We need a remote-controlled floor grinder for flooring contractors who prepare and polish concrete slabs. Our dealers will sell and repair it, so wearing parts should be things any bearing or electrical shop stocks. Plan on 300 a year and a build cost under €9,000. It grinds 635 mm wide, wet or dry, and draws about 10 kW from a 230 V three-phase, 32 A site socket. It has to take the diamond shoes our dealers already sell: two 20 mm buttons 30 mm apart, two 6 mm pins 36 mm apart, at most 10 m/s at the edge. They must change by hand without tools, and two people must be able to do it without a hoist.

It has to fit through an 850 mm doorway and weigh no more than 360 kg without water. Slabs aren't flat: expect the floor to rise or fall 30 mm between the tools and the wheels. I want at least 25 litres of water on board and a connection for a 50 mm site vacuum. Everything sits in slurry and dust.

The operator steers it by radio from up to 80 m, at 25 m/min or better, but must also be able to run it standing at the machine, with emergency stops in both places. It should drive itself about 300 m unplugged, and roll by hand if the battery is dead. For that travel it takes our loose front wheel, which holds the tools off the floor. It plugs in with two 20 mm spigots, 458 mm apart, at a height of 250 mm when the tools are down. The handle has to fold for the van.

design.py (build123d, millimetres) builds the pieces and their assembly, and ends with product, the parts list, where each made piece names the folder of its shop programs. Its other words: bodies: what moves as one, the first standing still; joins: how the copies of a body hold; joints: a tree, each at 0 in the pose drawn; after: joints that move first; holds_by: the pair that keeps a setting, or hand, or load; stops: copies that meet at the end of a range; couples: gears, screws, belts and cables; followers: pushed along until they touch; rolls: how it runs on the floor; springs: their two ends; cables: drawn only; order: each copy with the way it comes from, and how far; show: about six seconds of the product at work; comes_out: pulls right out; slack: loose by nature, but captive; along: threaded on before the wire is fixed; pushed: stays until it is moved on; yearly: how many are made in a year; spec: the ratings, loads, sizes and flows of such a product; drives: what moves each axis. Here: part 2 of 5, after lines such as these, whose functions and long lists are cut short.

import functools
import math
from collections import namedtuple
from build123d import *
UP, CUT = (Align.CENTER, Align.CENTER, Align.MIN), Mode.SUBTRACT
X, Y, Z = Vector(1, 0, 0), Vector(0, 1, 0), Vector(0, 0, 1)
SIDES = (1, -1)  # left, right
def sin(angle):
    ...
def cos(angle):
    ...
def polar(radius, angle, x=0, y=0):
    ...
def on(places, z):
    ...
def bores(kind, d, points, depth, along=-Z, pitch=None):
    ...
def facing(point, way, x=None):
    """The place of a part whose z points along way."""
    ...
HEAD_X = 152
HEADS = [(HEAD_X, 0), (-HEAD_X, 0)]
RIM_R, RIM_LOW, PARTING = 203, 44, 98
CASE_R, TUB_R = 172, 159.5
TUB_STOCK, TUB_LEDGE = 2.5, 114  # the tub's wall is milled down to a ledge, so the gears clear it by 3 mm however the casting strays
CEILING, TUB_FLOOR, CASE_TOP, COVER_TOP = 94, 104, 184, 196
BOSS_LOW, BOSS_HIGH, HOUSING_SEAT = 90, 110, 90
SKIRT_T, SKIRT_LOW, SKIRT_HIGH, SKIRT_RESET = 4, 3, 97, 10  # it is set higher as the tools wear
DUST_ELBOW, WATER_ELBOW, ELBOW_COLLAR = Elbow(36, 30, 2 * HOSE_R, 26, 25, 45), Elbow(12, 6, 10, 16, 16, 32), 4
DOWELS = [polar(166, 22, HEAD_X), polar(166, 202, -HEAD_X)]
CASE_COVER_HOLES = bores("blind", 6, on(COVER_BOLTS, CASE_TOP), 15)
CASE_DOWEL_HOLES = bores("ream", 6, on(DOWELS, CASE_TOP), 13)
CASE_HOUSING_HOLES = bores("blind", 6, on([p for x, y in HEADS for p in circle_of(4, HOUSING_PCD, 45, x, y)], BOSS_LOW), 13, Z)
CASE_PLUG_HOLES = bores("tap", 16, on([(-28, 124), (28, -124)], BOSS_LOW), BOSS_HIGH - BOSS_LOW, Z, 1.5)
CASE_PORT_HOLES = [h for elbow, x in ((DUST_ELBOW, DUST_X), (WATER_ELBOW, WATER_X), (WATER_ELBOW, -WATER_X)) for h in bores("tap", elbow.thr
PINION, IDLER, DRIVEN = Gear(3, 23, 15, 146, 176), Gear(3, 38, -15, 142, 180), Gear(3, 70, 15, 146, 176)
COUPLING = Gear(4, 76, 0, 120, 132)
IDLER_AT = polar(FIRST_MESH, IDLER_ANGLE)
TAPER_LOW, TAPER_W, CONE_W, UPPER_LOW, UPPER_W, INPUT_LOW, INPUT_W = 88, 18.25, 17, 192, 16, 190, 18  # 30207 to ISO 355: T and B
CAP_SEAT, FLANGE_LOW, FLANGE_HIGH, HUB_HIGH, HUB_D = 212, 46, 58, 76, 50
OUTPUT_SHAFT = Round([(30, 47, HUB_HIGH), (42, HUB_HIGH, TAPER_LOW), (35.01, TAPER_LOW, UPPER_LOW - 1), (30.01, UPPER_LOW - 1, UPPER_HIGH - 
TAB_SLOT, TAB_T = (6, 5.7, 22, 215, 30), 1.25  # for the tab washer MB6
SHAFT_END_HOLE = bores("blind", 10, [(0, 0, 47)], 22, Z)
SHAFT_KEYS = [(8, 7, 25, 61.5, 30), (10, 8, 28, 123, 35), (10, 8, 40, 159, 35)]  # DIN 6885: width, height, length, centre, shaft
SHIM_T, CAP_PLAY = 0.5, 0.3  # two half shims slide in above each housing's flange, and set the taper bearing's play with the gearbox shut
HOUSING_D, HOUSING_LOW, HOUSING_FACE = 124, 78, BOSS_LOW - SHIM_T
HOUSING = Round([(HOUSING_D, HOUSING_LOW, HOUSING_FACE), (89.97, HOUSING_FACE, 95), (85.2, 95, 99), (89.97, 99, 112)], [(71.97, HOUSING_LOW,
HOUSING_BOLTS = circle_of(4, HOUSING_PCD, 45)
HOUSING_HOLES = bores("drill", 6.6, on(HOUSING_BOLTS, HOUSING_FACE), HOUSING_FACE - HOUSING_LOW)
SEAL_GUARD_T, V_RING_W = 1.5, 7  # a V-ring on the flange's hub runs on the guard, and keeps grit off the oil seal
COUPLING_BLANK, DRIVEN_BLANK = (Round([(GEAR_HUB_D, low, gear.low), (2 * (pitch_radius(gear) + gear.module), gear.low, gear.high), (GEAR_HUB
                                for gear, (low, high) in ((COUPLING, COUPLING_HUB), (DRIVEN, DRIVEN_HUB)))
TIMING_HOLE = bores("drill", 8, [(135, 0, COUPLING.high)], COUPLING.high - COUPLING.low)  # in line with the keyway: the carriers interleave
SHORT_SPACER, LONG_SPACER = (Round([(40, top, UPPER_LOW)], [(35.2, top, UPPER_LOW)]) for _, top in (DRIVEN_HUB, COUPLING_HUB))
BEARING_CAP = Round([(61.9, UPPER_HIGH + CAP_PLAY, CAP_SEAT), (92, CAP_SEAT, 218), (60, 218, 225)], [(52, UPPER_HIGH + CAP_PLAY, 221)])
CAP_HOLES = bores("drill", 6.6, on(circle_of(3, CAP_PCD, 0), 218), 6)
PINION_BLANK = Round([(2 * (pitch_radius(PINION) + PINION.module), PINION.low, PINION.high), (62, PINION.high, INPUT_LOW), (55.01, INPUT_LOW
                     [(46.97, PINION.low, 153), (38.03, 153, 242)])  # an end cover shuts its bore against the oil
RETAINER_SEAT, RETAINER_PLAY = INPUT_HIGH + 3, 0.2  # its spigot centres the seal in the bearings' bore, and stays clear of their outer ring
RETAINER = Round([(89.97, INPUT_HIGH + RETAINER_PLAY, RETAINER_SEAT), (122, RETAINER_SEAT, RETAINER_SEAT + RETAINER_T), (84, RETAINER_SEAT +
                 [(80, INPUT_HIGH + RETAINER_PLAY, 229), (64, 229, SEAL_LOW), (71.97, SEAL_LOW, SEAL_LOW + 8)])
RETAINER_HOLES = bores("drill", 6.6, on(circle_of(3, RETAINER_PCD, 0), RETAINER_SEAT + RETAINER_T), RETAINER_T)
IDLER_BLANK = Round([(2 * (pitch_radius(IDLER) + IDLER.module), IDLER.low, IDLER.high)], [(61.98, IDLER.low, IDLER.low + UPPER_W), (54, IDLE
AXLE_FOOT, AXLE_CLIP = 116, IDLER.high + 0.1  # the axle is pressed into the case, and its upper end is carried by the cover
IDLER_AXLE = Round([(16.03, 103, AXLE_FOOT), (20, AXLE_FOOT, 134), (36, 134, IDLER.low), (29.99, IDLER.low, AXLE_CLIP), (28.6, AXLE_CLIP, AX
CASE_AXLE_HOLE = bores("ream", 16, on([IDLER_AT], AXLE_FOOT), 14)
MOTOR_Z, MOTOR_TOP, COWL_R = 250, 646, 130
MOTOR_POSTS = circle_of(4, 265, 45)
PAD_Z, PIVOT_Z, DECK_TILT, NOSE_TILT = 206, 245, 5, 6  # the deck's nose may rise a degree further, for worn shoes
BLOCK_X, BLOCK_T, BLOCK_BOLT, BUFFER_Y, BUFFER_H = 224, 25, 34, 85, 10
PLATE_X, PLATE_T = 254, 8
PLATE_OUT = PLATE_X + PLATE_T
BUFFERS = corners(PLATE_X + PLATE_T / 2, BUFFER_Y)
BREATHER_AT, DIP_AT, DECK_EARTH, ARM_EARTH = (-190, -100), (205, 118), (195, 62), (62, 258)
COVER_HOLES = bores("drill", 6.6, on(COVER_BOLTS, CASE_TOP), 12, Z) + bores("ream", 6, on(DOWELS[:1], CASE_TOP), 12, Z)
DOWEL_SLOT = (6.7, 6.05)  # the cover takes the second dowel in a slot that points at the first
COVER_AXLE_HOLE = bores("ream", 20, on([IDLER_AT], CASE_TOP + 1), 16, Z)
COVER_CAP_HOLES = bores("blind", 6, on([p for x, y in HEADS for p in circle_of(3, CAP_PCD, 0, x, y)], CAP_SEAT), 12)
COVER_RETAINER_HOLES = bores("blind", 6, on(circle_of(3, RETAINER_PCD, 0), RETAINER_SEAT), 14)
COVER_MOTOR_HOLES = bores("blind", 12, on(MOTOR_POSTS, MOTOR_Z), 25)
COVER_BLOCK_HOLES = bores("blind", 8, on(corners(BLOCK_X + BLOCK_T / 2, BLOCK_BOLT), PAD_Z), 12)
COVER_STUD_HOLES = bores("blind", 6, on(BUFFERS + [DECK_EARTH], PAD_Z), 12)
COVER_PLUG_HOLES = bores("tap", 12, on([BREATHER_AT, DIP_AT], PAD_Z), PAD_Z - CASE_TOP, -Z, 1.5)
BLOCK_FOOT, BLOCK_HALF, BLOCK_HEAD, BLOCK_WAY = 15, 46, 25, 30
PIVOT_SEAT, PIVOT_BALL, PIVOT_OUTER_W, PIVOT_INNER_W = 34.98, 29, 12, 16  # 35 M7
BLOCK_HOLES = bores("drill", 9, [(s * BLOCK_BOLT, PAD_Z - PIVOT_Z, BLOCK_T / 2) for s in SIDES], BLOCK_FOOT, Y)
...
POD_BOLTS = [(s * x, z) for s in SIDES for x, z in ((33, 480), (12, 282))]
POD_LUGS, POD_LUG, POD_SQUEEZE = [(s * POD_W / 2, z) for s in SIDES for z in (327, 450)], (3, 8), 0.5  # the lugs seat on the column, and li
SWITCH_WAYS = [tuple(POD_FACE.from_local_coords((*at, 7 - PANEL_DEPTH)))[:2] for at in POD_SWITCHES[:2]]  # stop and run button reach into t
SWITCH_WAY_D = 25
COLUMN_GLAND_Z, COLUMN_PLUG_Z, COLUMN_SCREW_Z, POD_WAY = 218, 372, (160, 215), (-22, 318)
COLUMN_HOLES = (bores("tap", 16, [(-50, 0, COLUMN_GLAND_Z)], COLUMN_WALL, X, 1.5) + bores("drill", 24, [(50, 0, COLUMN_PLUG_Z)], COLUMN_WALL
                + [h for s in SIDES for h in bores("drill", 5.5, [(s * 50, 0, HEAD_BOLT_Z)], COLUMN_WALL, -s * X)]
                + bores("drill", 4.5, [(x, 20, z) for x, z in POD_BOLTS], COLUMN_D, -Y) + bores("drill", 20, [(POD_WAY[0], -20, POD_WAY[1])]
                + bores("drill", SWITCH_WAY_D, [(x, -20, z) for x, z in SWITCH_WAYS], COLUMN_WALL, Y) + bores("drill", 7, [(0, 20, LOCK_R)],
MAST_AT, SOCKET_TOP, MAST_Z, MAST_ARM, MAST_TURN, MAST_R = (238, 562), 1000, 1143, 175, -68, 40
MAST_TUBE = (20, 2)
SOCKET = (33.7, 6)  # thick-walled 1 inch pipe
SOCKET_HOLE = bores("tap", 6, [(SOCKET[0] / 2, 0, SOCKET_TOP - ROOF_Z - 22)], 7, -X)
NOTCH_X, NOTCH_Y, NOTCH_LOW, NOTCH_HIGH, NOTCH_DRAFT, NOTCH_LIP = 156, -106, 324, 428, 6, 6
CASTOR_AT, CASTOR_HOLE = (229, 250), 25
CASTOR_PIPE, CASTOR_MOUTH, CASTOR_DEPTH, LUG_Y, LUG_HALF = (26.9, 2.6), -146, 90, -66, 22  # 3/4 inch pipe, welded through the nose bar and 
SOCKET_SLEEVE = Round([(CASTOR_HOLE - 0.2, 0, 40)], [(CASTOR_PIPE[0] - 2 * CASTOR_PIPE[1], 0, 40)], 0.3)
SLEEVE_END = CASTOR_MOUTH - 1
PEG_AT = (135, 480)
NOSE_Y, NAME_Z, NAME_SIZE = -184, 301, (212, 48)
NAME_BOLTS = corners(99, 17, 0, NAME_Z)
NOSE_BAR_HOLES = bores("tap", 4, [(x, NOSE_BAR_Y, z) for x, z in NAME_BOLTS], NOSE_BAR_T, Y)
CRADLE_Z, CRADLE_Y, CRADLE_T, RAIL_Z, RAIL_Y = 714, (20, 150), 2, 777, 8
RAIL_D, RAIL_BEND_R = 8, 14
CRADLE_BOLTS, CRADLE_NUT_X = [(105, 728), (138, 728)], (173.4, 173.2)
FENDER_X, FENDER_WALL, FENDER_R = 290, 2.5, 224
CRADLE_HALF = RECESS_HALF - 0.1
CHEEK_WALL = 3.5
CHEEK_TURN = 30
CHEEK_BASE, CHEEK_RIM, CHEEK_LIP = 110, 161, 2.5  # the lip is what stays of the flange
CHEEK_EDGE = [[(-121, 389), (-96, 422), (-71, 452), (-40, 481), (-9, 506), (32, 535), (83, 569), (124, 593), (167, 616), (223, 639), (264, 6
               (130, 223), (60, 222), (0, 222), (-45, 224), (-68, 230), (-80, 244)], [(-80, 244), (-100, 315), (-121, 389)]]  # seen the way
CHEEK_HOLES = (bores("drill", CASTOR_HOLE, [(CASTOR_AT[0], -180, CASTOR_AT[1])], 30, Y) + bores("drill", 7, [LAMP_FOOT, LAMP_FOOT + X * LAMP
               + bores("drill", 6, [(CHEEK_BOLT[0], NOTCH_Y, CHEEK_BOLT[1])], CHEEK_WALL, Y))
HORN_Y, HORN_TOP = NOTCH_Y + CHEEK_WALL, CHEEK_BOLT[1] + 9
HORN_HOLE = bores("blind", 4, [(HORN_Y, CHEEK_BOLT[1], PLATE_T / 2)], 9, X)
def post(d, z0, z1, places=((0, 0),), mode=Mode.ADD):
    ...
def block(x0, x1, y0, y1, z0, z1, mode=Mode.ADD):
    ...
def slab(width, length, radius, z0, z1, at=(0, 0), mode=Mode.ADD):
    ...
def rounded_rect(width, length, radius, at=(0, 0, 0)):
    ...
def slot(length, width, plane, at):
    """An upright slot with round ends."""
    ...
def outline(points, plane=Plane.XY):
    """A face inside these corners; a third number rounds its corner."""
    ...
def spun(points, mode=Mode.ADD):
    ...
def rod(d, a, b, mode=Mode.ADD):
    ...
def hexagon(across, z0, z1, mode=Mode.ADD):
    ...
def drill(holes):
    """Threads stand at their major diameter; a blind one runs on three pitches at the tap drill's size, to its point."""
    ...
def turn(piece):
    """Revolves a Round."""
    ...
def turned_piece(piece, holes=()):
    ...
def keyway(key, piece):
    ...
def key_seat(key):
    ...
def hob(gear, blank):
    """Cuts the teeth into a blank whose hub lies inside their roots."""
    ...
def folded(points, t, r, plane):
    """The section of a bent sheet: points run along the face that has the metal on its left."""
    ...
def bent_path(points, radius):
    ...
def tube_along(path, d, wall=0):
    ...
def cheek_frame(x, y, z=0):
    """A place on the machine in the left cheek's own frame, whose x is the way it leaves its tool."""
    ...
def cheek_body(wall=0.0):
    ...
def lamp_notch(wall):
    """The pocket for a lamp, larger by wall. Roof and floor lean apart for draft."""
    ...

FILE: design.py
@functools.cache
def cheek_form(wall=0.0):
    with BuildPart() as form:
        add(cheek_body(wall))
        add(lamp_notch(wall), mode=CUT)
        fillet(form.edges(Select.NEW), NOTCH_LIP - wall)
    return form.part


def cheek_edge():
    return Plane.YZ.offset(CHEEK_RIM) * Face(Wire([Edge.make_spline(run) for run in CHEEK_EDGE]))


def in_cheek(holes):
    return [h._replace(at=cheek_frame(*h.at), along=cheek_frame(*h.along)) for h in holes]


@functools.cache
def make_left_cheek():
    with BuildPart() as cheek:
        add(cheek_form())
        block(CHEEK_RIM - 1, CHEEK_RIM + CHEEK_LIP, -200, 400, 200, 680)
        extrude(cheek_edge(), 250, dir=X, mode=Mode.INTERSECT)
        add(cheek_form(CHEEK_WALL) + Solid.make_box(40, 700, 600, Plane((CHEEK_BASE - 38, -300, 150))), mode=CUT)
        drill(in_cheek(CHEEK_HOLES))
    return cheek.part


def make_right_cheek():
    with BuildPart() as cheek:
        add(make_left_cheek())
        mirror(about=Plane.YZ, mode=Mode.REPLACE)
    return cheek.part


def hit(body, point, way):
    """Where a line from that point first meets a body, and the normal there."""
    hits = [(p, face) for face in body.faces() if face.geom_type != GeomType.PLANE for p, _ in face.find_intersection_points(Axis(point, way))]
    spot, face = min(hits, key=lambda h: (h[0] - Vector(point)).length)
    return spot, face.normal_at(spot)


def on_cheek(wall, point, way):
    return [v.rotate(Axis.Z, -CHEEK_TURN) for v in hit(cheek_body(wall), cheek_frame(*point), cheek_frame(*way))]


def peg_foot():
    return on_cheek(CHEEK_WALL, (360, *PEG_AT), -X)


def make_cheek_peg():  # plugs into a grommet in the hood
    spot, normal = peg_foot()
    with BuildPart() as peg:
        spun([(0, -66), (3.5, -66), (5.5, -60), (5.5, -58), (5, -57), (5, -40), (8, -37), (8, 12), (0, 12)])
        split(bisect_by=Plane(origin=(0, 0, -0.3), z_dir=(normal.Y, 0, normal.X)), keep=Keep.BOTTOM)
    return peg.part


def make_socket_sleeve():  # leads the transport wheel's spigot through the cheek
    spot, normal = on_cheek(0, (CASTOR_AT[0], -250, CASTOR_AT[1]), Y)
    with BuildPart() as sleeve:
        turn(SOCKET_SLEEVE)
        split(bisect_by=Plane(origin=(0, 0, SLEEVE_END - spot.Y - 0.4), z_dir=(normal.X, 0, -normal.Y)), keep=Keep.BOTTOM)
    return sleeve.part


def fender_section(wall):
    """Half the fender's dome: lip, flare and flange, less wall."""
    rise, flare = FENDER_X - PLATE_OUT - wall, math.degrees(math.atan2(FENDER_X - PLATE_OUT - FENDER_WALL, 46))
    shift = wall * math.tan(math.radians(flare / 2))
    return [(0, -20), (260, -20), (260, FENDER_WALL - wall), (206 - shift, FENDER_WALL - wall, 5 + wall), (160 - shift, rise, 14 - wall), (0, rise)]


def fender_edge(side):
    with BuildSketch(Plane.XY.offset(-1)) as edge:
        with BuildLine():
            ThreePointArc(polar(ARCH_R, 28), polar(ARCH_R, 100), polar(ARCH_R, 182))
            Polyline(polar(ARCH_R, 182), (-198, -5), (-198, math.sqrt(FENDER_R ** 2 - 198 ** 2)))
            ThreePointArc((-198, math.sqrt(FENDER_R ** 2 - 198 ** 2)), polar(FENDER_R, 100), polar(FENDER_R, 58))
            ThreePointArc(polar(FENDER_R, 58), polar(200, 41), polar(ARCH_R + 8, 27))  # its tail clears the floor when the machine lies on its back
            Line(polar(ARCH_R + 8, 27), polar(ARCH_R, 28))
        make_face()
    return edge.face() if side > 0 else edge.face().mirror(Plane.YZ)


def fender_holes(side):
    return bores("drill", 5.5, [(side * (y - AXLE_Y), z - WHEEL_R, FENDER_WALL) for y, z in FENDER_BOLTS], FENDER_WALL)


def fender(side):
    with BuildPart() as part:
        spun(fender_section(0))
        spun(fender_section(FENDER_WALL), CUT)
        extrude(fender_edge(side), 40, dir=Z, mode=Mode.INTERSECT)
        drill(fender_holes(side))
    return part.part


def make_left_fender():
    return fender(1)


def make_right_fender():
    return fender(-1)


def make_name_plate():
    with BuildPart() as plate:
        slab(*NAME_SIZE, 4, 0, 1.5)
        post(4.5, 0, 1.5, [(x, z - NAME_Z) for x, z in NAME_BOLTS], CUT)
    return plate.part


def tank_body(wall=0):
    with BuildPart() as body:
        with Locations((0, TANK_Y, FLOOR_Z + wall)):
            Box(*(size - 2 * wall for size in TANK), align=UP)
        fillet(body.edges(), TANK_R - wall)
        for z in TANK_BEADS:
            levels = [(z + s * (reach + 0.53 * wall), wall + depth) for s, reach, depth in ((-1, 16, 0), (-1, 12, BEAD_DEPTH), (1, 12, BEAD_DEPTH), (1, 16, 0))]
            block(-200, 200, 150, 450, levels[0][0], levels[-1][0], CUT)
            loft([rounded_rect(TANK[0] - 2 * inset, TANK[1] - 2 * inset, TANK_R - inset, (0, TANK_Y, level)) for level, inset in levels], ruled=True)
        top, r = FLOOR_Z + TANK[2] - wall, 33 - wall
        add(Pos(0, FILLER_Y) * Solid.revolve(outline([(0, top - 5), (r + 9 + wall, top - 5), (r + 9 + wall, top), (r, top, 8 + wall), (r, FILLER_TOP - wall, 7 - wall), (0, FILLER_TOP - wall)], Plane.XZ), 360, Axis.Z))
    return body.part


def make_tank():  # 30 litres
    with BuildPart() as tank:
        add(tank_body())
        add(tank_body(TANK_WALL), mode=CUT)
        drill(FILLER_HOLE + TANK_HOLES)
    return tank.part


def make_cradle():
    side, (front, rear), t = CRADLE_HALF, CRADLE_Y, CRADLE_T
    with BuildPart() as cradle:
        extrude(folded([(-side, RAIL_Z + 8), (-side, CRADLE_Z), (side, CRADLE_Z), (side, RAIL_Z + 8)], t, t, Plane.XZ.offset(-front - 2 * t - 2)), rear - front - 2 * t - 2, dir=Y)
        extrude(outline([(front, CRADLE_Z + 14), (front + 60, RAIL_Z + 9), (front, RAIL_Z + 9)], Plane.YZ), side, both=True, mode=CUT)
        extrude(folded([(front, CRADLE_Z + 17), (front, CRADLE_Z), (front + 10, CRADLE_Z)], t, t, Plane.YZ), side - 2 * t - 1, both=True)
        with Locations((0, 70, CRADLE_Z)), GridLocations(18, 0, 7, 1):  # air slots
            Box(5, 50, t, align=UP, mode=CUT)
        for y, z in CRADLE_BOLTS:
            rod(5.5, (-side, y, z), (side, y, z), CUT)
    return cradle.part


def rail_points():
    x = CRADLE_HALF - CRADLE_T - RAIL_D / 2
    return [(-x, 130, RAIL_Z), (-x, RAIL_Y, RAIL_Z), (x, RAIL_Y, RAIL_Z), (x, 130, RAIL_Z)]


def make_cradle_rail():
    with BuildPart() as rail:
        tube_along(bent_path(rail_points(), RAIL_BEND_R), RAIL_D)
    return rail.part


# ---------------------------------------------------------------- deck: gearbox and heads


def oblong(section, mode=Mode.ADD):
    """A section of (distance from the line between the heads, z) run all round the deck."""
    end = Solid.revolve(outline(section, Plane.YZ), 180, Axis.Z)
    side = Solid.extrude(outline(section, Plane.YZ.offset(-HEAD_X)), X * 2 * HEAD_X)
    add([Pos(-HEAD_X, 0) * end, side, Pos(HEAD_X, 0) * Rot(0, 0, 180) * end, Rot(0, 0, 180) * side], mode=mode)


def boss(d, foot, top, places):
    """A cast boss with 2 degrees of draft and a fillet at its foot."""
    r, way = d / 2, math.copysign(1, top - foot)
    root = r + abs(top - foot) * math.tan(math.radians(2))
    blend = min(3, abs(top - foot) - 1)
    shape = Solid.revolve(outline([(0, foot - way), (root + blend + 0.5, foot - way), (root + blend + 0.5, foot), (root, foot, blend), (r, top), (0, top)], Plane.XZ), 360, Axis.Z)
    add([Pos(x, y) * shape for x, y in places])


def case_casting(stock=0):
    """The gear case as it leaves the sand; stock is the allowance on its machined faces."""
    with BuildPart() as case:
        oblong([(0, CEILING), (RIM_R - 10.5, CEILING, 4), (RIM_R - 9, RIM_LOW, 2), (RIM_R - 1, RIM_LOW, 2), (RIM_R, PARTING), (RIM_R - 0.2, TUB_FLOOR, 4), (CASE_R + 1.3, 115, 6),
                (CASE_R, CASE_TOP + 3), (TUB_R - TUB_STOCK, CASE_TOP + 3), (TUB_R - TUB_STOCK - 1.5, TUB_FLOOR, 5), (0, TUB_FLOOR)])
        for places, d in ((HEADS, 126), ([(h.at.X, h.at.Y) for h in CASE_PLUG_HOLES], 32)):
            boss(d, TUB_FLOOR, BOSS_HIGH, places)
            boss(d, CEILING, BOSS_LOW - 3, places)
        boss(34, TUB_FLOOR, AXLE_FOOT + stock, [IDLER_AT])
        if not stock:
            block(-400, 400, -250, 250, CASE_TOP, 200, CUT)
            oblong([(TUB_R - 20, TUB_LEDGE), (TUB_R, TUB_LEDGE), (TUB_R, 200), (TUB_R - 20, 200)], CUT)
            post(134, BOSS_LOW - 4, BOSS_LOW, HEADS, CUT)
            post(40, BOSS_LOW - 4, BOSS_LOW, [(h.at.X, h.at.Y) for h in CASE_PLUG_HOLES], CUT)
    return case.part


def make_gear_case():
    with BuildPart() as case:
        add(case_casting())
        post(HOUSING_SEAT, BOSS_LOW, BOSS_HIGH, HEADS, CUT)
        with Locations(*on(HEADS, BOSS_LOW)):  # lead-in for the O-ring
            Cone(HOUSING_SEAT / 2 + 1, HOUSING_SEAT / 2, 1, align=UP, mode=CUT)
        drill(CASE_COVER_HOLES + CASE_HOUSING_HOLES + CASE_PLUG_HOLES + CASE_PORT_HOLES + CASE_DOWEL_HOLES + CASE_AXLE_HOLE)
    return case.part


COVER_BOSSES = [(94, CAP_SEAT, HEADS), (124, RETAINER_SEAT, [(0, 0)]), (46, MOTOR_Z, MOTOR_POSTS), (24, PAD_Z, BUFFERS + [BREATHER_AT, DIP_AT, DECK_EARTH])]  # diameter, machined height, places


def cover_casting(stock=0):
    with BuildPart() as cover:
        oblong([(0, CASE_TOP + 1), (TUB_R - 2, CASE_TOP + 1), (TUB_R + 2, CASE_TOP - 3), (CASE_R + 0.3, CASE_TOP - 3), (CASE_R + 0.5, CASE_TOP + 1), (CASE_R, COVER_TOP), (0, COVER_TOP)])
        for d, top, places in COVER_BOSSES:
            boss(d, COVER_TOP, top + stock, places)
        boss(36, COVER_TOP, 212, [IDLER_AT])
        for s in SIDES:
            extrude(rounded_rect(BLOCK_T + 8, 102, 8, (s * (BLOCK_X + BLOCK_T / 2), 0, COVER_TOP)), PAD_Z - COVER_TOP + stock, taper=12)
            fillet(cover.edges(Select.LAST).filter_by_position(Axis.Z, COVER_TOP - 0.1, COVER_TOP + 0.1), 3)
        if not stock:
            block(-400, 400, -250, 250, 170, CASE_TOP, CUT)
    return cover.part


COVER_SEATS = [(62, 54, UPPER_LOW, CAP_SEAT, HEADS), (90, 82, INPUT_LOW, RETAINER_SEAT, [(0, 0)])]  # seat, bore under it, floor, mouth, places
MOTOR_SPIGOT, SPIGOT_DEPTH = 230.1, 4.5


def dowel_slot():
    first, second = on(DOWELS, CASE_TOP)
    return slot(*DOWEL_SLOT, Plane(second, x_dir=Z.cross(first - second), z_dir=Z), (0, 0))


def make_gear_cover():
    with BuildPart() as cover:
        add(cover_casting())
        post(MOTOR_SPIGOT, MOTOR_Z - SPIGOT_DEPTH, MOTOR_Z, mode=CUT)
        for seat, way, low, top, places in COVER_SEATS:
            post(seat, low, top, places, CUT)
            post(way, CASE_TOP, low, places, CUT)
            with Locations(*on(places, top - 0.5)):
                Cone(seat / 2, seat / 2 + 0.5, 0.5, align=UP, mode=CUT)
        with Locations(COVER_AXLE_HOLE[0].at):  # lead-in for the idler's axle
            Cone(COVER_AXLE_HOLE[0].d / 2 + 1, COVER_AXLE_HOLE[0].d / 2, 1, align=UP, mode=CUT)
        drill(COVER_HOLES + COVER_AXLE_HOLE + COVER_CAP_HOLES + COVER_RETAINER_HOLES + COVER_MOTOR_HOLES + COVER_BLOCK_HOLES + COVER_STUD_HOLES + COVER_PLUG_HOLES)
        extrude(dowel_slot(), COVER_TOP - CASE_TOP, mode=CUT)
    return cover.part


def skirt_notch(port):
    """The outline of a notch for an elbow, in x and z. It is open at the top, so the skirt can be reset or taken off."""
    width, low = port.d + 2 * ELBOW_COLLAR + 1, port.at.Z - SKIRT_RESET
    return slot(SKIRT_HIGH - low + width, width, Plane.XY, (0, (low + SKIRT_HIGH) / 2))


def make_skirt():  # cut from 1.9 m of stock rubber strip, 100 x 4
    with BuildPart() as skirt:
        with BuildSketch(Plane.XY.offset(SKIRT_LOW)):
            SlotCenterToCenter(2 * HEAD_X, 2 * (RIM_R - 0.5 + SKIRT_T))
            SlotCenterToCenter(2 * HEAD_X, 2 * (RIM_R - 0.5), mode=CUT)
        extrude(amount=SKIRT_HIGH - SKIRT_LOW)
        block(-0.5, 0.5, 0, 250, 0, 120, CUT)  # its ends meet at the rear
        for h in CASE_PORT_HOLES:
            extrude(Pos(h.at.X, h.at.Y) * (Plane.XZ * skirt_notch(h)), 10, both=True, mode=CUT)
    return skirt.part


def make_output_shaft():
    with BuildPart() as shaft:
        turn(OUTPUT_SHAFT)
        drill(SHAFT_END_HOLE)
        for key in (*SHAFT_KEYS, TAB_SLOT):
            extrude(key_seat(key), 10, dir=X, mode=CUT)
    return shaft.part


def make_bearing_housing():
    return turned_piece(HOUSING, HOUSING_HOLES)


def make_shim():  # half a ring; its slots pass the slackened screws
    with BuildPart() as shim:
        add(ring(HOUSING_SEAT + 0.5, HOUSING_D, SHIM_T))
        block(-HOUSING_D, HOUSING_D, -HOUSING_D, 0.5, 0, SHIM_T, CUT)
        for x, y in HOUSING_BOLTS[:2]:
            extrude(slot(37, 7, Plane.XY, (x, y - 15)), SHIM_T, mode=CUT)
    return shim.part


def make_seal_guard():
    with BuildPart() as guard:
        add(ring(HUB_D + 2, HOUSING_D, SEAL_GUARD_T))
        post(6.6, 0, SEAL_GUARD_T, HOUSING_BOLTS, CUT)
    return guard.part


def make_bearing_cap():
    return turned_piece(BEARING_CAP, CAP_HOLES)


def make_short_spacer():
    return turned_piece(SHORT_SPACER)


def make_long_spacer():
    return turned_piece(LONG_SPACER)


def make_coupling_gear():
    with BuildPart() as gear:
        turn(COUPLING_BLANK)
        hob(COUPLING, COUPLING_BLANK)
        keyway(SHAFT_KEYS[1], COUPLING_BLANK)
        drill(TIMING_HOLE)
    return gear.part


def make_driven_gear():
    with BuildPart() as gear:
        turn(DRIVEN_BLANK)
        hob(DRIVEN, DRIVEN_BLANK)
        keyway(SHAFT_KEYS[2], DRIVEN_BLANK)
    return gear.part


def make_idler_gear():
    with BuildPart() as gear:
        turn(IDLER_BLANK)
        hob(IDLER, IDLER_BLANK)
    return gear.part


MOTOR_KEY = (10, 8, 56, 203, 38)


def make_pinion():
    with BuildPart() as gear:
        turn(PINION_BLANK)
        hob(PINION, PINION_BLANK)
        keyway(MOTOR_KEY, PINION_BLANK)
    return gear.part


def make_idler_axle():
    return turned_piece(IDLER_AXLE)


def make_bearing_retainer():
    return turned_piece(RETAINER, RETAINER_HOLES)


def make_head_flange():
    with BuildPart() as flange:
        turn(HEAD_FLANGE)
        keyway(SHAFT_KEYS[0], HEAD_FLANGE)
        drill(FLANGE_HOLES)
    return flange.part


def make_flex_pad():
    with BuildPart() as pad:
        post(PAD_D, 0, PAD_T)
        post(46, 0, PAD_T, mode=CUT)
        post(12.8, 0, PAD_T, FLANGE_BOLTS + CARRIER_BOLTS, CUT)
    return pad.part


def make_pad_bush():
    return turned_piece(PAD_BUSH)


def make_tool_carrier():
    arm = [(40, -69, 30), (92, -36, 20), (112, -48, 10), (SWEEP_R - 8, -48, 8), (SWEEP_R - 2, 0, 100), (SWEEP_R - 8, 48, 8), (112, 48, 10), (92, 36, 20)]
    points = [(x * cos(a) - y * sin(a), x * sin(a) + y * cos(a), r) for a in (0, 120, 240) for x, y, r in arm]
    with BuildPart() as carrier:
        extrude(outline(points, Plane.XY.offset(CARRIER_LOW)), CARRIER_T, dir=Z)
        post(30, CARRIER_LOW, CARRIER_HIGH, mode=CUT)
        post(BUSH_ROOM, CARRIER_LOW, CARRIER_HIGH, FLANGE_BOLTS, CUT)
        drill(CARRIER_HOLES)
    return carrier.part


def block_outline(stock=0):
    """stock: what the blank has under its foot."""
    low, foot = PAD_Z - PIVOT_Z - stock, PAD_Z - PIVOT_Z + BLOCK_FOOT
    half = [(BLOCK_HALF, low), (BLOCK_HALF, foot, 2), (BLOCK_HEAD, foot, 2), (BLOCK_HEAD, BLOCK_HEAD, BLOCK_HEAD - 2)]
    return outline(half + [(-p[0], *p[1:]) for p in half[::-1]])


def make_pivot_block():
    with BuildPart() as part:
        extrude(block_outline(), BLOCK_T, dir=Z)
        post(BLOCK_WAY, 0, BLOCK_T, mode=CUT)
        post(PIVOT_SEAT, BLOCK_T - PIVOT_OUTER_W, BLOCK_T, mode=CUT)
        with Locations((0, 0, BLOCK_T - 0.5)):
            Cone(PIVOT_SEAT / 2, PIVOT_SEAT / 2 + 0.5, 0.5, align=UP, mode=CUT)
        drill(BLOCK_HOLES)
    return part.part

def make_pivot_pin():
    return turned_piece(PIVOT_PIN, PIVOT_PIN_HOLES)


# ---------------------------------------------------------------- frame


def arm_underside(y):
    """The arm meets a buffer when the deck has tilted to its end."""
    tilt = NOSE_TILT if y < 0 else DECK_TILT
    return PIVOT_Z + (PAD_Z + BUFFER_H - PIVOT_Z) / cos(tilt) + abs(y) * math.tan(math.radians(tilt))


def make_side_plate():
    with BuildPart() as plate:
        extrude(outline([(ARM_TIP, arm_underside(ARM_TIP)), (0, arm_underside(0)), (172, arm_underside(172), 10), (192, 135, 6), (AXLE_Y, 135), (500, 255), (REAR_Y, 255, 8), (REAR_Y, ROOF_Z, 4), (400, ROOF_Z, 40),
                         (205, 600, 60), (172, 480, 60), (160, 300, 30), (HORN_Y + 28, 279, 10), (HORN_Y + 17, HORN_TOP, 6), (HORN_Y, HORN_TOP, 2), (HORN_Y, 275, 4), (ARM_TIP, 275)]), PLATE_T, dir=Z)
        post(2 * ARCH_R, 0, PLATE_T, [(AXLE_Y, WHEEL_R)], CUT)
        post(VENT_D, 0, PLATE_T, [VENT_AT], CUT)
        slab(56, 130, 24, 0, PLATE_T, (226, 455), CUT)  # for the dust hose
        post(NEEDLE_THREAD + 0.5, 0, PLATE_T, [NEEDLE_AT], CUT)
        drill(SIDE_PLATE_HOLES + HORN_HOLE + ARM_PIVOT_HOLES)
    return plate.part


def make_floor_plate():
    low = FLOOR_Z - SHEET_T
    with BuildPart() as floor:
        extrude(folded([(FLOOR_FRONT, low), (REAR_Y, low), (REAR_Y, FLOOR_Z + 40)], SHEET_T, BEND_R, Plane.YZ), PLATE_X, both=True)
        post(GROMMET_HOLE, low, FLOOR_Z, WHEEL_WAYS, CUT)
        post(SMALL_HOLE, low, FLOOR_Z, BATTERY_WAYS, CUT)
        post(44, low, FLOOR_Z, [OUTLET], CUT)
        drill(TRAY_HOLES + FLOOR_DOOR_HOLES + FUSE_BOX_HOLES)
    return floor.part


def make_bulkhead():  # front wall and roof of the cabinet
    with BuildPart() as wall:
        extrude(folded([(REAR_Y, ROOF_Z - 45), (REAR_Y, ROOF_Z), (BULKHEAD_Y - SHEET_T, ROOF_Z), (BULKHEAD_Y - SHEET_T, FLOOR_Z)], SHEET_T, BEND_R, Plane.YZ), PLATE_X, both=True)
        post(10, ROOF_Z - SHEET_T, ROOF_Z, [(0, HINGE[1] - 15)], CUT)  # vents the pedestal
        for d, (x, z) in ((GROMMET_HOLE, MOTOR_WAY), (SMALL_HOLE, LOOM_WAY)):
            rod(d, (x, BULKHEAD_Y - SHEET_T, z), (x, BULKHEAD_Y, z), CUT)
        drill(ROOF_DOOR_HOLES + DEVICE_HOLES + RAIL_HOLES + BOARD_HOLES + STRAP_HOLES + EARTH_HOLE + ROOF_SOCKET_HOLES)
    return wall.part


def make_nose_bar():  # carries the apron and the transport wheel's sockets
    y = ARM_TIP - NOSE_BAR_T
    with BuildPart() as bar:
        extrude(folded([(-PLATE_OUT, y), (-203, y), (-114, NOSE_BAR_Y), (114, NOSE_BAR_Y), (203, y), (PLATE_OUT, y)], NOSE_BAR_T, 5, Plane.XY.offset(CASTOR_AT[1] - LUG_HALF)), 2 * LUG_HALF, dir=Z)
        extrude(outline([(-107, 260), (107, 260), (107, 328, 6), (-107, 328, 6)], Plane.XZ.offset(-NOSE_BAR_Y)), NOSE_BAR_T, dir=Y)
        for s in SIDES:
            rod(CASTOR_PIPE[0] + 0.3, (s * CASTOR_AT[0], y, CASTOR_AT[1]), (s * CASTOR_AT[0], ARM_TIP, CASTOR_AT[1]), CUT)
        drill(NOSE_BAR_HOLES)
    return bar.part


def make_castor_socket():
    with BuildPart() as socket:
        post(CASTOR_PIPE[0], 0, CASTOR_DEPTH)
        post(CASTOR_PIPE[0] - 2 * CASTOR_PIPE[1], 0, CASTOR_DEPTH, mode=CUT)
    return socket.part


def make_socket_lug():
    foot = PLATE_X - CASTOR_AT[0]
    with BuildPart() as lug:
        extrude(outline([(foot, -LUG_HALF), (foot, LUG_HALF), (-LUG_HALF, LUG_HALF, LUG_HALF - 2), (-LUG_HALF, -LUG_HALF, LUG_HALF - 2)]), PLATE_T, dir=Z)
        post(CASTOR_PIPE[0] + 0.3, 0, PLATE_T, mode=CUT)
    return lug.part


def make_drive_bracket():
    top, (y, z), rim = FLOOR_Z - SHEET_T - WHEEL_R, (FOOT_BAR[0] - AXLE_Y, FOOT_BAR[1] - WHEEL_R), FOOT_TUBE[0] / 2 + 4
    with BuildPart() as bracket:
        extrude(outline([(-95, top), (-60, -60, 30), (55, -60, 40), (y + rim, z - 5, 40), (y + rim, top)]), PLATE_T, dir=Z)
        post(70.3, 0, PLATE_T, mode=CUT)
        post(9, 0, PLATE_T, REDUCER_BOLTS, CUT)
        post(10, 0, PLATE_T, [(y, z)], CUT)  # vents the foot bar
    return bracket.part


def make_foot_bar():
    with BuildPart() as bar:
        post(FOOT_TUBE[0], -BRACKET_X, BRACKET_X)
        post(FOOT_TUBE[0] - 2 * FOOT_TUBE[1], -BRACKET_X, BRACKET_X, mode=CUT)
    return bar.part


PEDESTAL = (110, 50, 4, 6)  # width, depth, wall, corner


def make_pedestal():
    (width, depth, wall, corner), height = PEDESTAL, PEDESTAL_TOP - HINGE_T - ROOF_Z
    with BuildPart() as tube:
        slab(width, depth, corner, 0, height)
        slab(width - 2 * wall, depth - 2 * wall, corner - wall, 0, height, mode=CUT)
    return tube.part


GUSSET_X, GUSSET_H = 43, 100


def make_pedestal_gusset():  # takes the handle's tipping moment forward to the bulkhead
    front, rear = BULKHEAD_Y + BEND_R, HINGE[1] - PEDESTAL[1] / 2
    with BuildPart() as gusset:
        extrude(outline([(front, 0), (rear, 0), (rear, GUSSET_H), (rear - 12, GUSSET_H, 5), (front, 12, 5)]), SHEET_T, dir=Z)
    return gusset.part


PEDESTAL_HOLES = bores("tap", 8, on(HINGE_BOLTS, HINGE_T), HINGE_T)


def make_pedestal_cap():
    with BuildPart() as cap:
        slab(*HINGE_PLATE, 8, 0, HINGE_T)
        drill(PEDESTAL_HOLES)
    return cap.part


def make_mast_socket():
    with BuildPart() as socket:
        post(SOCKET[0], 0, SOCKET_TOP - ROOF_Z)
        post(SOCKET[0] - 2 * SOCKET[1], 0, SOCKET_TOP - ROOF_Z, mode=CUT)
        drill(SOCKET_HOLE)
    return socket.part


def mast_points():
    return [Vector(0, 0, 0), Vector(0, 0, MAST_Z - ROOF_Z), Vector(MAST_ARM, 0, MAST_Z - ROOF_Z)]


def make_mast():
    with BuildPart() as mast:
        tube_along(bent_path(mast_points(), MAST_R), *MAST_TUBE)
    return mast.part


RING_R, RING_WIRE, RING_ARC = 24, 6, 358


def make_cable_ring():
    with BuildPart() as ring:
        revolve(Plane.XZ * Pos(RING_R, 0) * Face(Wire.make_circle(RING_WIRE / 2)), Axis.Z, RING_ARC)
    return ring.part


def seen_from_behind(places):
    return [(-x, z) for x, z in places]


DOOR_BOLTS = seen_from_behind((h.at.X, h.at.Z) for h in FLOOR_DOOR_HOLES + ROOF_DOOR_HOLES)


def make_door():
    with BuildPart() as door:
        extrude(folded([(-DOOR_HALF, -DOOR_FLANGE), (-DOOR_HALF, 0), (DOOR_HALF, 0), (DOOR_HALF, -DOOR_FLANGE)], DOOR_T, DOOR_T, Plane.XZ.offset(-DOOR_LOW)), DOOR_HIGH - DOOR_LOW, dir=Y)
        post(DOOR_BOLT_HOLE, 0, DOOR_T, DOOR_BOLTS, CUT)
        post(22.3, 0, DOOR_T, seen_from_behind(DOOR_SWITCHES + [ISOLATOR_AT]), CUT)
        post(52, 0, DOOR_T, seen_from_behind([METER_AT]), CUT)
        post(16, 0, DOOR_T, seen_from_behind([KEYPAD_AT]), CUT)
        for unit in (FILTER_FAN, OUTLET_FILTER):
            slab(unit.opening, unit.opening, 2, 0, DOOR_T, (-unit.x, unit.z), CUT)
        post(4.5, 0, DOOR_T, seen_from_behind((h.at.X, h.at.Z) for h in KEYPAD_HOLES), CUT)
        drill(DOOR_STUD_HOLES)
    return door.part


def door_seal_rim(half, beyond):
    """The corners of the seal's outer or inner edge, which runs so far beyond the rows of screws."""
    low, high = FLOOR_DOOR_HOLES[0].at.Z - beyond, ROOF_DOOR_HOLES[0].at.Z + beyond
    return [(-half, low, 4), (half, low, 4), (half, high, 4), (-half, high, 4)]


SEAL_OUTSIDE, SEAL_INSIDE, SEAL_HOLE = door_seal_rim(PLATE_OUT + 1, 12), door_seal_rim(PLATE_X - 4, -12), DOOR_BOLT_HOLE


def make_door_seal():  # closed-cell EPDM foam, self-adhesive, drawn as it is before it is squeezed
    with BuildPart() as seal:
        extrude(outline(SEAL_OUTSIDE), DOOR_SEAL_T, dir=Z)
        extrude(outline(SEAL_INSIDE), DOOR_SEAL_T, dir=Z, mode=CUT)
        post(SEAL_HOLE, 0, DOOR_SEAL_T, DOOR_BOLTS, CUT)
    return seal.part


DOOR_STUD_HOLES = bores("drill", 5, on(seen_from_behind([DOOR_EARTH, DOOR_CLIP]), DOOR_T), DOOR_T)


def make_vent_plate():
    with BuildPart() as vent:
        slab(*VENT_SIZE, 10, 0, 2)
        for z in (-34, 34):
            slab(76, 32, 4, 0, 2, (0, z), CUT)
        post(4.5, 0, 2, [(y - VENT_AT[0], z - VENT_AT[1]) for y, z in VENT_BOLTS], CUT)
    return vent.part


def make_battery_tray():
    top, half, low, length = FLOOR_Z - SHEET_T, TRAY_HALF, TRAY_Z - TRAY_T, BATTERY[1] + 0.5 + TRAY_T
    with BuildPart() as tray:
        extrude(folded([(-96.5, top - TRAY_T), (-half - TRAY_T, top - TRAY_T), (-half - TRAY_T, low), (half + TRAY_T, low), (half + TRAY_T, top - TRAY_T), (96.5, top - TRAY_T)], TRAY_T, TRAY_T, Plane.XZ.offset(-BATTERY_Y)), length - 6, both=True)
        extrude(folded([(BATTERY_Y - length, low + 25), (BATTERY_Y - length, low), (BATTERY_Y + length, low), (BATTERY_Y + length, low + 25)], TRAY_T, TRAY_T, Plane.YZ), half - 4, both=True)
        post(4.5, top - TRAY_T, top, [(h.at.X, h.at.Y) for h in TRAY_HOLES], CUT)
    return tray.part


def make_tank_strap():
    wall, front, side, t = BULKHEAD_Y - SHEET_T, STRAP_FRONT, TANK[0] / 2 - BEAD_DEPTH, STRAP_T
    with BuildPart() as strap:
        extrude(folded([(208, wall), (side, wall), (side, front), (-side, front), (-side, wall), (-208, wall)], t, 2, Plane.XY.offset(STRAP_Z - STRAP_W / 2)), STRAP_W, dir=Z)
        for h in STRAP_HOLES:
            rod(5.5, h.at, h.at - Y * t, CUT)
    return strap.part


def make_drive_disc():
    with BuildPart() as disc:
        turn(DRIVE_DISC)
        keyway(WHEEL_KEY, DRIVE_DISC)
        drill(DISC_HOLES)
    return disc.part


def make_wheel_spacer():
    return turned_piece(WHEEL_SPACER)


def make_control_board():
    with BuildPart() as board:
        block(-BOARD.width / 2, BOARD.width / 2, -BOARD.height / 2, BOARD.height / 2, 0, BOARD.depth)
        post(3.2, 0, BOARD.depth, BOARD_BOLTS, CUT)
    return board.part


# ---------------------------------------------------------------- handle


def make_hinge_base():
    with BuildPart() as base:
        slab(*HINGE_PLATE, 8, 0, HINGE_T)
        post(9, 0, HINGE_T, HINGE_BOLTS, CUT)
    return base.part


SECTOR_HOLE = bores("ream", 16, [(0, 0, SECTOR_T)], SECTOR_T)


def sector_notch():
    """Two flanks that touch the lock pin at the origin, and a round floor that lies clear under it."""
    r = LOCK_D / 2 - NOTCH_SINK * sin(NOTCH_TAPER)
    feet = [Vector(polar(r, s * (90 + NOTCH_TAPER), -NOTCH_SINK)) for s in SIDES]
    mouths = [foot + Vector(polar(LOCK_D, s * NOTCH_TAPER)) for foot, s in zip(feet, SIDES)]
    with BuildSketch() as notch:
        with BuildLine():
            ThreePointArc(feet[0], (-NOTCH_SINK - r, 0), feet[1])
            Polyline(feet[1], mouths[1], mouths[0], feet[0])
        make_face()
    return notch.face()


def make_sector():
    foot, notch = PEDESTAL_TOP + HINGE_T - HINGE[2], sector_notch()
    with BuildPart() as sector:
        with BuildSketch():
            Circle(SECTOR_R)
            Polygon((-37, foot), (37, foot), (30, -15), (-30, -15), align=None)
            with Locations((0, foot)):
                Rectangle(100, 20, align=(Align.CENTER, Align.MAX), mode=CUT)
            with PolarLocations(LOCK_R, 7, 90 - LEAN - 3 * HANDLE_STEP, 7 * HANDLE_STEP):
                add(notch, mode=CUT)
        extrude(amount=SECTOR_T)
        post(STOP_ROD_D + 0.2, 0, SECTOR_T, [STOP_ROD], CUT)
        drill(SECTOR_HOLE)
    return sector.part


def make_stop_rod():
    with BuildPart() as stop:
        post(STOP_ROD_D, -SECTOR_X - SECTOR_T, SECTOR_X + SECTOR_T)
    return stop.part


def make_stop_lug():
    with BuildPart() as lug:
        slab(*STOP_LUG[:2], 1, 0, STOP_LUG[2])
    return lug.part


def make_hinge_boss():
    return turned_piece(HINGE_BOSS)


def make_hinge_axle():
    return turned_piece(HINGE_AXLE, AXLE_END_HOLES)


COLUMN_SLOTS = [(SIDES, 12.05, LOCK_R - 1, LOCK_R + LOCK_LIFT), ((-1,), 15.6, LEVER_Z - 1, LEVER_Z + LOCK_LIFT + 0.5)]  # sides, width, centres of the ends


def make_column():
    with BuildPart() as column:
        slab(COLUMN_W, COLUMN_D, COLUMN_CORNER, COLUMN_LOW, COLUMN_TOP)
        slab(COLUMN_W - 2 * COLUMN_WALL, COLUMN_D - 2 * COLUMN_WALL, COLUMN_CORNER - COLUMN_WALL, COLUMN_LOW, COLUMN_TOP, mode=CUT)
        rod(COLUMN_D, (-60, 0, 0), (60, 0, 0), CUT)
        for sides, width, low, high in COLUMN_SLOTS:
            for s in sides:
                extrude(slot(high - low + width, width, Plane.YZ.offset(s * COLUMN_W / 2), (0, (low + high) / 2)), COLUMN_WALL + 1, both=True, mode=CUT)
        drill(COLUMN_HOLES)
    return column.part


def make_column_head():
    with BuildPart() as head:
        block(-COLUMN_W / 2, COLUMN_W / 2, CLAMP_GAP, COLUMN_D / 2, COLUMN_TOP, HEAD_TOP)
        slab(*SPIGOT_SIZE, COLUMN_TOP - SPIGOT, COLUMN_TOP)
        rod(BAR_D, (-60, 0, BAR_Z), (60, 0, BAR_Z), CUT)
        drill(HEAD_CLAMP_HOLES + HEAD_SIDE_HOLES + HEAD_GUIDE_HOLE)
    return head.part


def make_bar_clamp():
    with BuildPart() as clamp:
        block(-COLUMN_W / 2, COLUMN_W / 2, -COLUMN_D / 2, -CLAMP_GAP, COLUMN_TOP + 1, HEAD_TOP)
        rod(BAR_D, (-60, 0, BAR_Z), (60, 0, BAR_Z), CUT)
        drill(CLAMP_HOLES)
    return clamp.part


def bar_points():
    return [BAR_ENDS[1], Vector(-BAR_CORNER, 0, BAR_Z), Vector(BAR_CORNER, 0, BAR_Z), BAR_ENDS[0]]


def make_handlebar():
    with BuildPart() as bar:
        tube_along(bent_path(bar_points(), BAR_BEND_R), BAR_D, BAR_WALL)
    return bar.part


def make_pull_bar():
    wide, neck = PULL_BAR_HALF, PULL_BAR_HALF / 2  # the upper neck passes the stop button
    half = [(wide, LOCK_R - 14, 4), (wide, GUIDE_Z + 12, 10), (neck, GUIDE_Z + 27, 10), (neck, LEVER_Z - 35, 10), (wide, LEVER_Z - 20, 10), (wide, LEVER_Z + 12, 10), (neck, LEVER_Z + 27, 10),
            (neck, SPRING_SEAT - 9, 2), (wide, SPRING_SEAT - 6), (wide, SPRING_SEAT), (5, SPRING_SEAT), (5, COLUMN_TOP - SPIGOT + 10, 2)]
    with BuildPart() as bar:
        extrude(outline(half + [(-p[0], *p[1:]) for p in half[::-1]]), PULL_BAR_T, dir=Z)
        drill(PULL_BAR_HOLES)
    return bar.part


def make_lock_pin():
    return turned_piece(LOCK_PIN)


def make_release_lever():
    return turned_piece(RELEASE_LEVER)


LOCK_SPRING = (21, 1.6, COLUMN_TOP - SPIGOT - SPRING_SEAT)  # outside, wire, fitted length


def make_lock_spring():
    outside, wire, length = LOCK_SPRING
    return ring(outside - 2 * wire, outside, length)


def pod_outline(width, low, high, plane=Plane.XY):
    r = width / 2
    return outline([(-r, high, 3), (-r, low, r - 1), (r, low, r - 1), (r, high, 3)], plane)


def pod_moulding():
    with BuildPart() as hollow:
        loft([pod_outline(POD_W - 6, POD_LOW + 4, POD_HIGH - 3), pod_outline(POD_W - 12, 1 - POD_LENGTH, -3, POD_FACE.offset(-POD_WALL))], ruled=True)
        add([Pos(at) * shape([(1.85, 0), (3.8, 0), (4.3, 45), (1.35, 45)]) for at in POD_BOLTS], mode=CUT)  # screw bosses, cored up to the wall
    with BuildPart() as pod:
        loft([pod_outline(POD_W, POD_LOW, POD_HIGH), pod_outline(POD_W - 6, -POD_LENGTH, 0, POD_FACE)], ruled=True)
        add(hollow.part, mode=CUT)
        for x, z in POD_LUGS:
            block(x - math.copysign(POD_LUG[0] / 2, x), x, z - POD_LUG[1] / 2, z + POD_LUG[1] / 2, POD_SQUEEZE - GASKET_T, 0)
    return pod.part


def make_control_pod():
    with BuildPart() as pod:
        add(pod_moulding())
        drill(POD_HOLES)
    return pod.part


def make_pod_gasket():
    with BuildPart() as gasket:
        extrude(pod_outline(POD_W, POD_LOW, POD_HIGH), GASKET_T, dir=Z)
        post(9, 0, GASKET_T, [POD_WAY], CUT)  # the cable's grommet
        post(4.5, 0, GASKET_T, POD_BOLTS, CUT)
        post(SWITCH_WAY_D, 0, GASKET_T, SWITCH_WAYS, CUT)
        with Locations(*POD_LUGS):
            Box(*POD_LUG, GASKET_T, align=UP, mode=CUT)
    return gasket.part


# ---------------------------------------------------------------- bought parts


Bearing = namedtuple("Bearing", "bore land outside width")
B6005, B6011, B6206 = Bearing(25, 32, 47, 12), Bearing(55, 66, 90, INPUT_W), Bearing(30, 41, 62, UPPER_W)


def ring(bore, outside, width, z=0):
    with BuildPart() as part:
        post(outside, z, z + width)
        post(bore, z, z + width, mode=CUT)
    return part.part


def shape(points):
    with BuildPart() as part:
        spun(points)
    return part.part


def shank(d, length):
    return [(0, -length), (d / 2 - 0.1 * d, -length), (d / 2, 0.6 - length), (d / 2, 0)]


@functools.cache
def make_cap_screw(d, length):  # ISO 4762
    head, key = {3: (5.5, 2.5), 4: (7, 3), 5: (8.5, 4), 6: (10, 5), 8: (13, 6), 10: (16, 8), 12: (18, 10)}[d]
    with BuildPart() as screw:
        spun(shank(d, length) + [(head / 2, 0), (head / 2, 0.9 * d), (0.45 * head, d), (0, d)])
        hexagon(key, 0.45 * d, d, CUT)
    return screw.part


@functools.cache
def make_button_screw(d, length):  # ISO 7380
    head, high, key = {4: (7.6, 2.2, 2.5), 5: (9.5, 2.75, 3), 6: (10.5, 3.3, 4), 8: (14, 4.4, 5)}[d]
    with BuildPart() as screw:
        spun(shank(d, length) + [(head / 2, 0), (head / 2, 0.15 * high), (0.42 * head, 0.55 * high), (0.27 * head, high), (0, high)])
        hexagon(key, 0.3 * high, high, CUT)
    return screw.part


def make_set_screw():  # ISO 4026 M5 x 6
    with BuildPart() as screw:
        spun(shank(5, 6) + [(0, 0)])
        hexagon(2.5, -2.3, 0, CUT)
    return screw.part


def make_hex_bolt(d, length, across, high):  # ISO 4017
    with BuildPart() as bolt:
        spun(shank(d, length) + [(0, 0)])
        hexagon(across, 0, high)
    return bolt.part


def make_mast_cap():
    with BuildPart() as cap:
        post(MAST_TUBE[0] - 2 * MAST_TUBE[1] - 0.1, 0, 3)
    return cap.part


def make_dowel(d, length):  # ISO 2338
    return shape([(0, 0), (0.4 * d, 0), (d / 2, 0.1 * d), (d / 2, length - 0.1 * d), (0.4 * d, length), (0, length)])


def make_clinch_stud():  # M5 x 12
    return shape([(0, 0), (2.5, 0), (2.5, 11.4), (1.9, 12), (0, 12)])


def make_magnet():
    return shape([(0, 0), (9.8, 0), (10, 0.2), (10, 4.8), (9.8, 5), (0, 5)])


def ball_track(bearing, play):
    """Where a bearing's rings meet: the row of balls stands as a ridge on the inner one."""
    r, w = bearing.land / 2 + play, bearing.width
    return [(r, 0), (r, 0.25 * w), (r + 0.3 * w, 0.4 * w), (r + 0.3 * w, 0.6 * w), (r, 0.75 * w), (r, w)]


def make_inner_ring(bearing):
    return shape([(bearing.bore / 2, 0), *ball_track(bearing, 0), (bearing.bore / 2, bearing.width)])


def make_outer_ring(bearing):
    return shape([(bearing.outside / 2, 0), *ball_track(bearing, 0.1), (bearing.outside / 2, bearing.width)])


def make_tapping_screw(length):  # 4.2, pan head
    with BuildPart() as screw:
        spun([(0, -length), (0.4, -length), (2.1, 3.4 - length), (2.1, 0), (4, 0), (4, 2), (2.6, 3.5), (0, 3.5)])
        block(-2, 2, -0.5, 0.5, 1.8, 4, CUT)
        block(-0.5, 0.5, -2, 2, 1.8, 4, CUT)
    return screw.part


def make_nut(d, across, high):
    with BuildPart() as nut:
        hexagon(across, 0, high)
        post(d, 0, high, mode=CUT)
    return nut.part


def make_stop_nut(d):  # ISO 10511
    across, body, high = {4: (7, 3.2, 5), 5: (8, 4.7, 6.2)}[d]
    with BuildPart() as nut:
        spun([(d / 2, 0), (across / 2, 0), (0.58 * across, 0.1 * d), (0.58 * across, body - 0.1 * d), (across / 2, body), (0.47 * across, body), (0.4 * across, high), (d / 2, high)])
        hexagon(across, 0, high, Mode.INTERSECT)
    return nut.part


def make_locknut():  # KM6
    with BuildPart() as nut:
        spun([(15, 0), (19, 0), (22.5, 2), (22.5, 7), (15, 7)])
        with PolarLocations(22.5, 4):
            Box(4, 5, 20, mode=CUT)
    return nut.part


def make_tab_washer():  # MB6, with one tab bent up into the nut
    with BuildPart() as washer:
        spun([(15.05, 0), (19.6, 0), (24.5, 2.3), (24, 3.4), (19.2, TAB_T), (15.05, TAB_T)])
        with PolarLocations(23.5, 13):
            Box(6, 6, 10, mode=CUT)
        block(12.5, 16, -2.5, 2.5, 0, TAB_T)
        block(-21.9, -20.65, -2, 2, TAB_T, 7)
    return washer.part


def make_circlip(groove, outside, t):  # DIN 471
    with BuildPart() as clip:
        add(ring(groove, outside, t))
        block(-outside, 0, -1.5, 1.5, 0, t, CUT)
    return clip.part


def make_key(key):  # DIN 6885 A
    with BuildPart() as part:
        extrude(key_seat(key), key[1], dir=X)
    return part.part


def make_o_ring(bore, cord):
    with BuildPart() as part:
        Torus((bore + cord) / 2, cord / 2)
    return part.part


def make_lip_seal(shaft):  # 72 outside, 8 wide; it opens toward the oil
    r = shaft / 2
    return shape([(36, 0), (36, 8), (33.5, 8), (33.5, 2.5), (r + 3, 2.5), (r + 2, 6), (r - 0.2, 6), (r - 0.2, 4.5), (r + 1, 0)])


def make_v_ring():  # V-50A; it is stretched over the hub, and the guard bends its lip
    r = HUB_D / 2 - 0.7
    return shape([(r, 0), (r + 4, 0), (r + 5, 3), (r + 1.8, 3.6), (r + 6, V_RING_W + 0.3), (r + 5.5, V_RING_W + 0.9), (r, 5.2)])


def make_end_cover():  # 47 x 7
    return shape([(0, 0), (23.5, 0), (23.5, 7), (21, 7), (21, 2), (0, 2)])


def make_taper_cone():  # 30207
    return shape([(17.5, 0), (25.5, 0), (25.5, 2), (31.9, 3.25), (29.5, CONE_W - 0.5), (23, CONE_W - 0.5), (23, CONE_W), (17.5, CONE_W)])


def make_taper_cup():
    return shape([(32, 3.25), (36, 3.25), (36, TAPER_W), (29.25, TAPER_W)])


def make_pivot_ball():  # the inner ring of a GE 20
    with BuildPart() as ball:
        Sphere(PIVOT_BALL / 2)
        post(PIVOT_BALL + 1, -PIVOT_INNER_W / 2, PIVOT_INNER_W / 2, mode=Mode.INTERSECT)
        post(20, -PIVOT_INNER_W / 2, PIVOT_INNER_W / 2, mode=CUT)
    return ball.part


def make_pivot_race():
    with BuildPart() as race:
        post(35, -PIVOT_OUTER_W / 2, PIVOT_OUTER_W / 2)
        Sphere(PIVOT_BALL / 2 + 0.05, mode=CUT)
    return race.part


def make_flanged_bush(bore, outside, length, flange, collar):  # its outside is r7
    return shape([(bore / 2, collar), (flange / 2, collar), (flange / 2, 0), (r := outside / 2 + 0.02, 0), (r, -length), (bore / 2, -length)])


def make_screw_plug(d):  # DIN 908
    with BuildPart() as plug:
        spun(shank(d, 12) + [(d / 2 + 2.5, 0), (d / 2 + 2.5, 3), (0, 3)])
        hexagon(d / 2, -4, 3, CUT)
    return plug.part


def make_breather():
    with BuildPart() as breather:
        spun(shank(12, 12) + [(6, 10), (9, 10), (9, 18), (7, 20), (0, 20)])
        hexagon(17, 0, 6)
        post(4, -12, 9, mode=CUT)
        rod(2, (-7, 0, 8), (7, 0, 8), CUT)
    return breather.part


def make_buffer():
    return shape(shank(6, 10) + [(10, 0), (10, BUFFER_H - 4), (4, BUFFER_H), (0, BUFFER_H)])


def make_diamond_shoe():
    with BuildPart() as shoe:
        extrude(outline([(-28, -17, 3), (27, -21, 3), (27, 21, 3), (-28, 17, 3)]), 6, dir=-Z)
        post(BUTTON_D, -CARRIER_LOW, -6, [(2 + s * BUTTON_PITCH / 2, 0) for s in SIDES])
        post(6, 0, 7, [(s * SHOE_PIN, 0) for s in SIDES])
    return shoe.part


def make_elbow(size):
    """It screws in along -z and turns up along +y, where the hose goes into its socket."""
    thread, bore, hose, reach, seat, mouth = size
    with BuildPart() as elbow:
        spun([(bore / 2, -12), (thread / 2, -12), (thread / 2, 0), (thread / 2 + ELBOW_COLLAR, 0), (thread / 2 + ELBOW_COLLAR, 3), (bore / 2, 3)])
        tube_along(bent_path([(0, 0, 3), (0, 0, reach), (0, seat - 2, reach)], reach - 5), thread - 1, (thread - 1 - bore) / 2)
        add(facing((0, 0, reach), Y) * shape([(bore / 2, seat - 2), (hose / 2 + 2.5, seat - 2), (hose / 2 + 2.5, mouth), (hose / 2, mouth), (hose / 2, seat), (bore / 2, seat)]))
    return elbow.part


def make_motor_stator():
    top = MOTOR_TOP - MOTOR_Z
    with BuildPart() as motor:
        spun([(20, -4), (115, -4), (115, 0), (150, 0), (150, 13), (100, 15), (92, 36), (108, 44), (108, 272), (COWL_R, 272), (COWL_R, top - 42), (106, top), (0, top), (0, top - 1.5), (105, top - 1.5),
              (COWL_R - 1.5, top - 43), (COWL_R - 1.5, 290), (20, 290), (20, 262), (68.5, 262), (68.5, 60), (20, 60)])
        with Locations((0, 0, 62)), PolarLocations(117, 28, 360 / 56):  # cooling fins
            Box(22, 4, 210, align=UP)
        with Locations(Rot(0, 0, 135) * Pos(140, 0, 160)):  # terminal box
            Box(72, 104, 110)
        post(14.5, 0, 20, MOTOR_POSTS, CUT)
        post(26, 13, 30, MOTOR_POSTS, CUT)
        mesh = [(x, y) for i in range(-10, 11) for j in range(-11, 12) if math.hypot(x := 9 * (i + j % 2 / 2), y := 8 * j) < 83]
        add([Solid.make_box(6, 5, 3, Plane((x - 3, y - 2.5, top - 2))) for x, y in mesh], mode=CUT)
    return motor.part


def make_motor_rotor():
    with BuildPart() as rotor:
        spun([(0, -80), (18, -80), (19, -79), (19, -4), (19.95, -4), (19.95, 60.1), (68, 60.1), (68, 261.9), (19.95, 261.9), (19.95, 305), (105, 305), (105, 308), (22, 308), (22, 335), (0, 335)])
        with Locations((0, 0, 308)), PolarLocations(63, 7):  # fan
            Box(84, 3, 40, align=UP)
        extrude(Pos(0, 0, -MOTOR_Z) * key_seat(MOTOR_KEY), MOTOR_KEY[1], dir=X)
    return rotor.part


def reducer_holes():
    return [h for s in SIDES for h in bores("flat", 8, [(s * REDUCER_HALF, y, z) for y, z in REDUCER_BOLTS], 15, -s * X)]


def make_gearmotor_case():
    with BuildPart() as case:
        extrude(outline([(-60, -60, 14), (60, -60, 14), (60, 84, 8), (-60, 84, 8)], Plane.YZ), REDUCER_HALF - 4, both=True)
        rod(104, (-REDUCER_HALF, 0, 0), (REDUCER_HALF, 0, 0))
        rod(70, (-REDUCER_HALF - 3, 0, 0), (REDUCER_HALF + 3, 0, 0))
        extrude(rounded_rect(86, 86, 10).moved(Plane.XZ.offset(60).location * Pos(0, 50)), 116, dir=-Y)
        rod(30.1, (-60, 0, 0), (60, 0, 0), CUT)
        rod(80.2, (-12.1, 0, 0), (12.1, 0, 0), CUT)
        drill(reducer_holes())
    return case.part

def make_gearmotor_shaft():
    middle = BRACKET_X - REDUCER_HALF - WHEEL_X
    with BuildPart() as shaft:
        spun([(0, middle - 46), (15, middle - 46), (15, middle - 12), (40, middle - 12), (40, middle + 12), (15, middle + 12), (15, -21), (12.5, -21), (12.5, 55), (12, 55.5), (0, 55.5)])
        extrude(key_seat(WHEEL_KEY), WHEEL_KEY[1], dir=X)
        post(8, 35, 56, mode=CUT)
    return shaft.part


def make_tyre():
    with BuildPart() as tyre:
        spun([(92, 0), (WHEEL_R, 0, 9), (WHEEL_R, WHEEL_W, 9), (92, WHEEL_W)])
        for z, start in ((0, 0), (WHEEL_W - 22, 9)):  # tread
            with Locations((0, 0, z)), PolarLocations(WHEEL_R, 20, start):
                Box(8, 7, 22, align=UP, mode=CUT)
    return tyre.part


def make_wheel_rim():  # the wheel is ordered with a boss that is tapped for the plunger
    with BuildPart() as rim:
        spun([(23.49, 4), (36, 4), (38, 10), (84, 10), (86, 2), (92, 2), (92, 68), (87, 68), (84, 22), (40, 22), (36, 56), (23.49, 56), (23.49, 44), (20, 44), (20, 16), (23.49, 16)])
        post(28, 1, 22, [(PLUNGER_R, 0)])
        post(16, 0, 23, [(PLUNGER_R, 0)], CUT)
    return rim.part
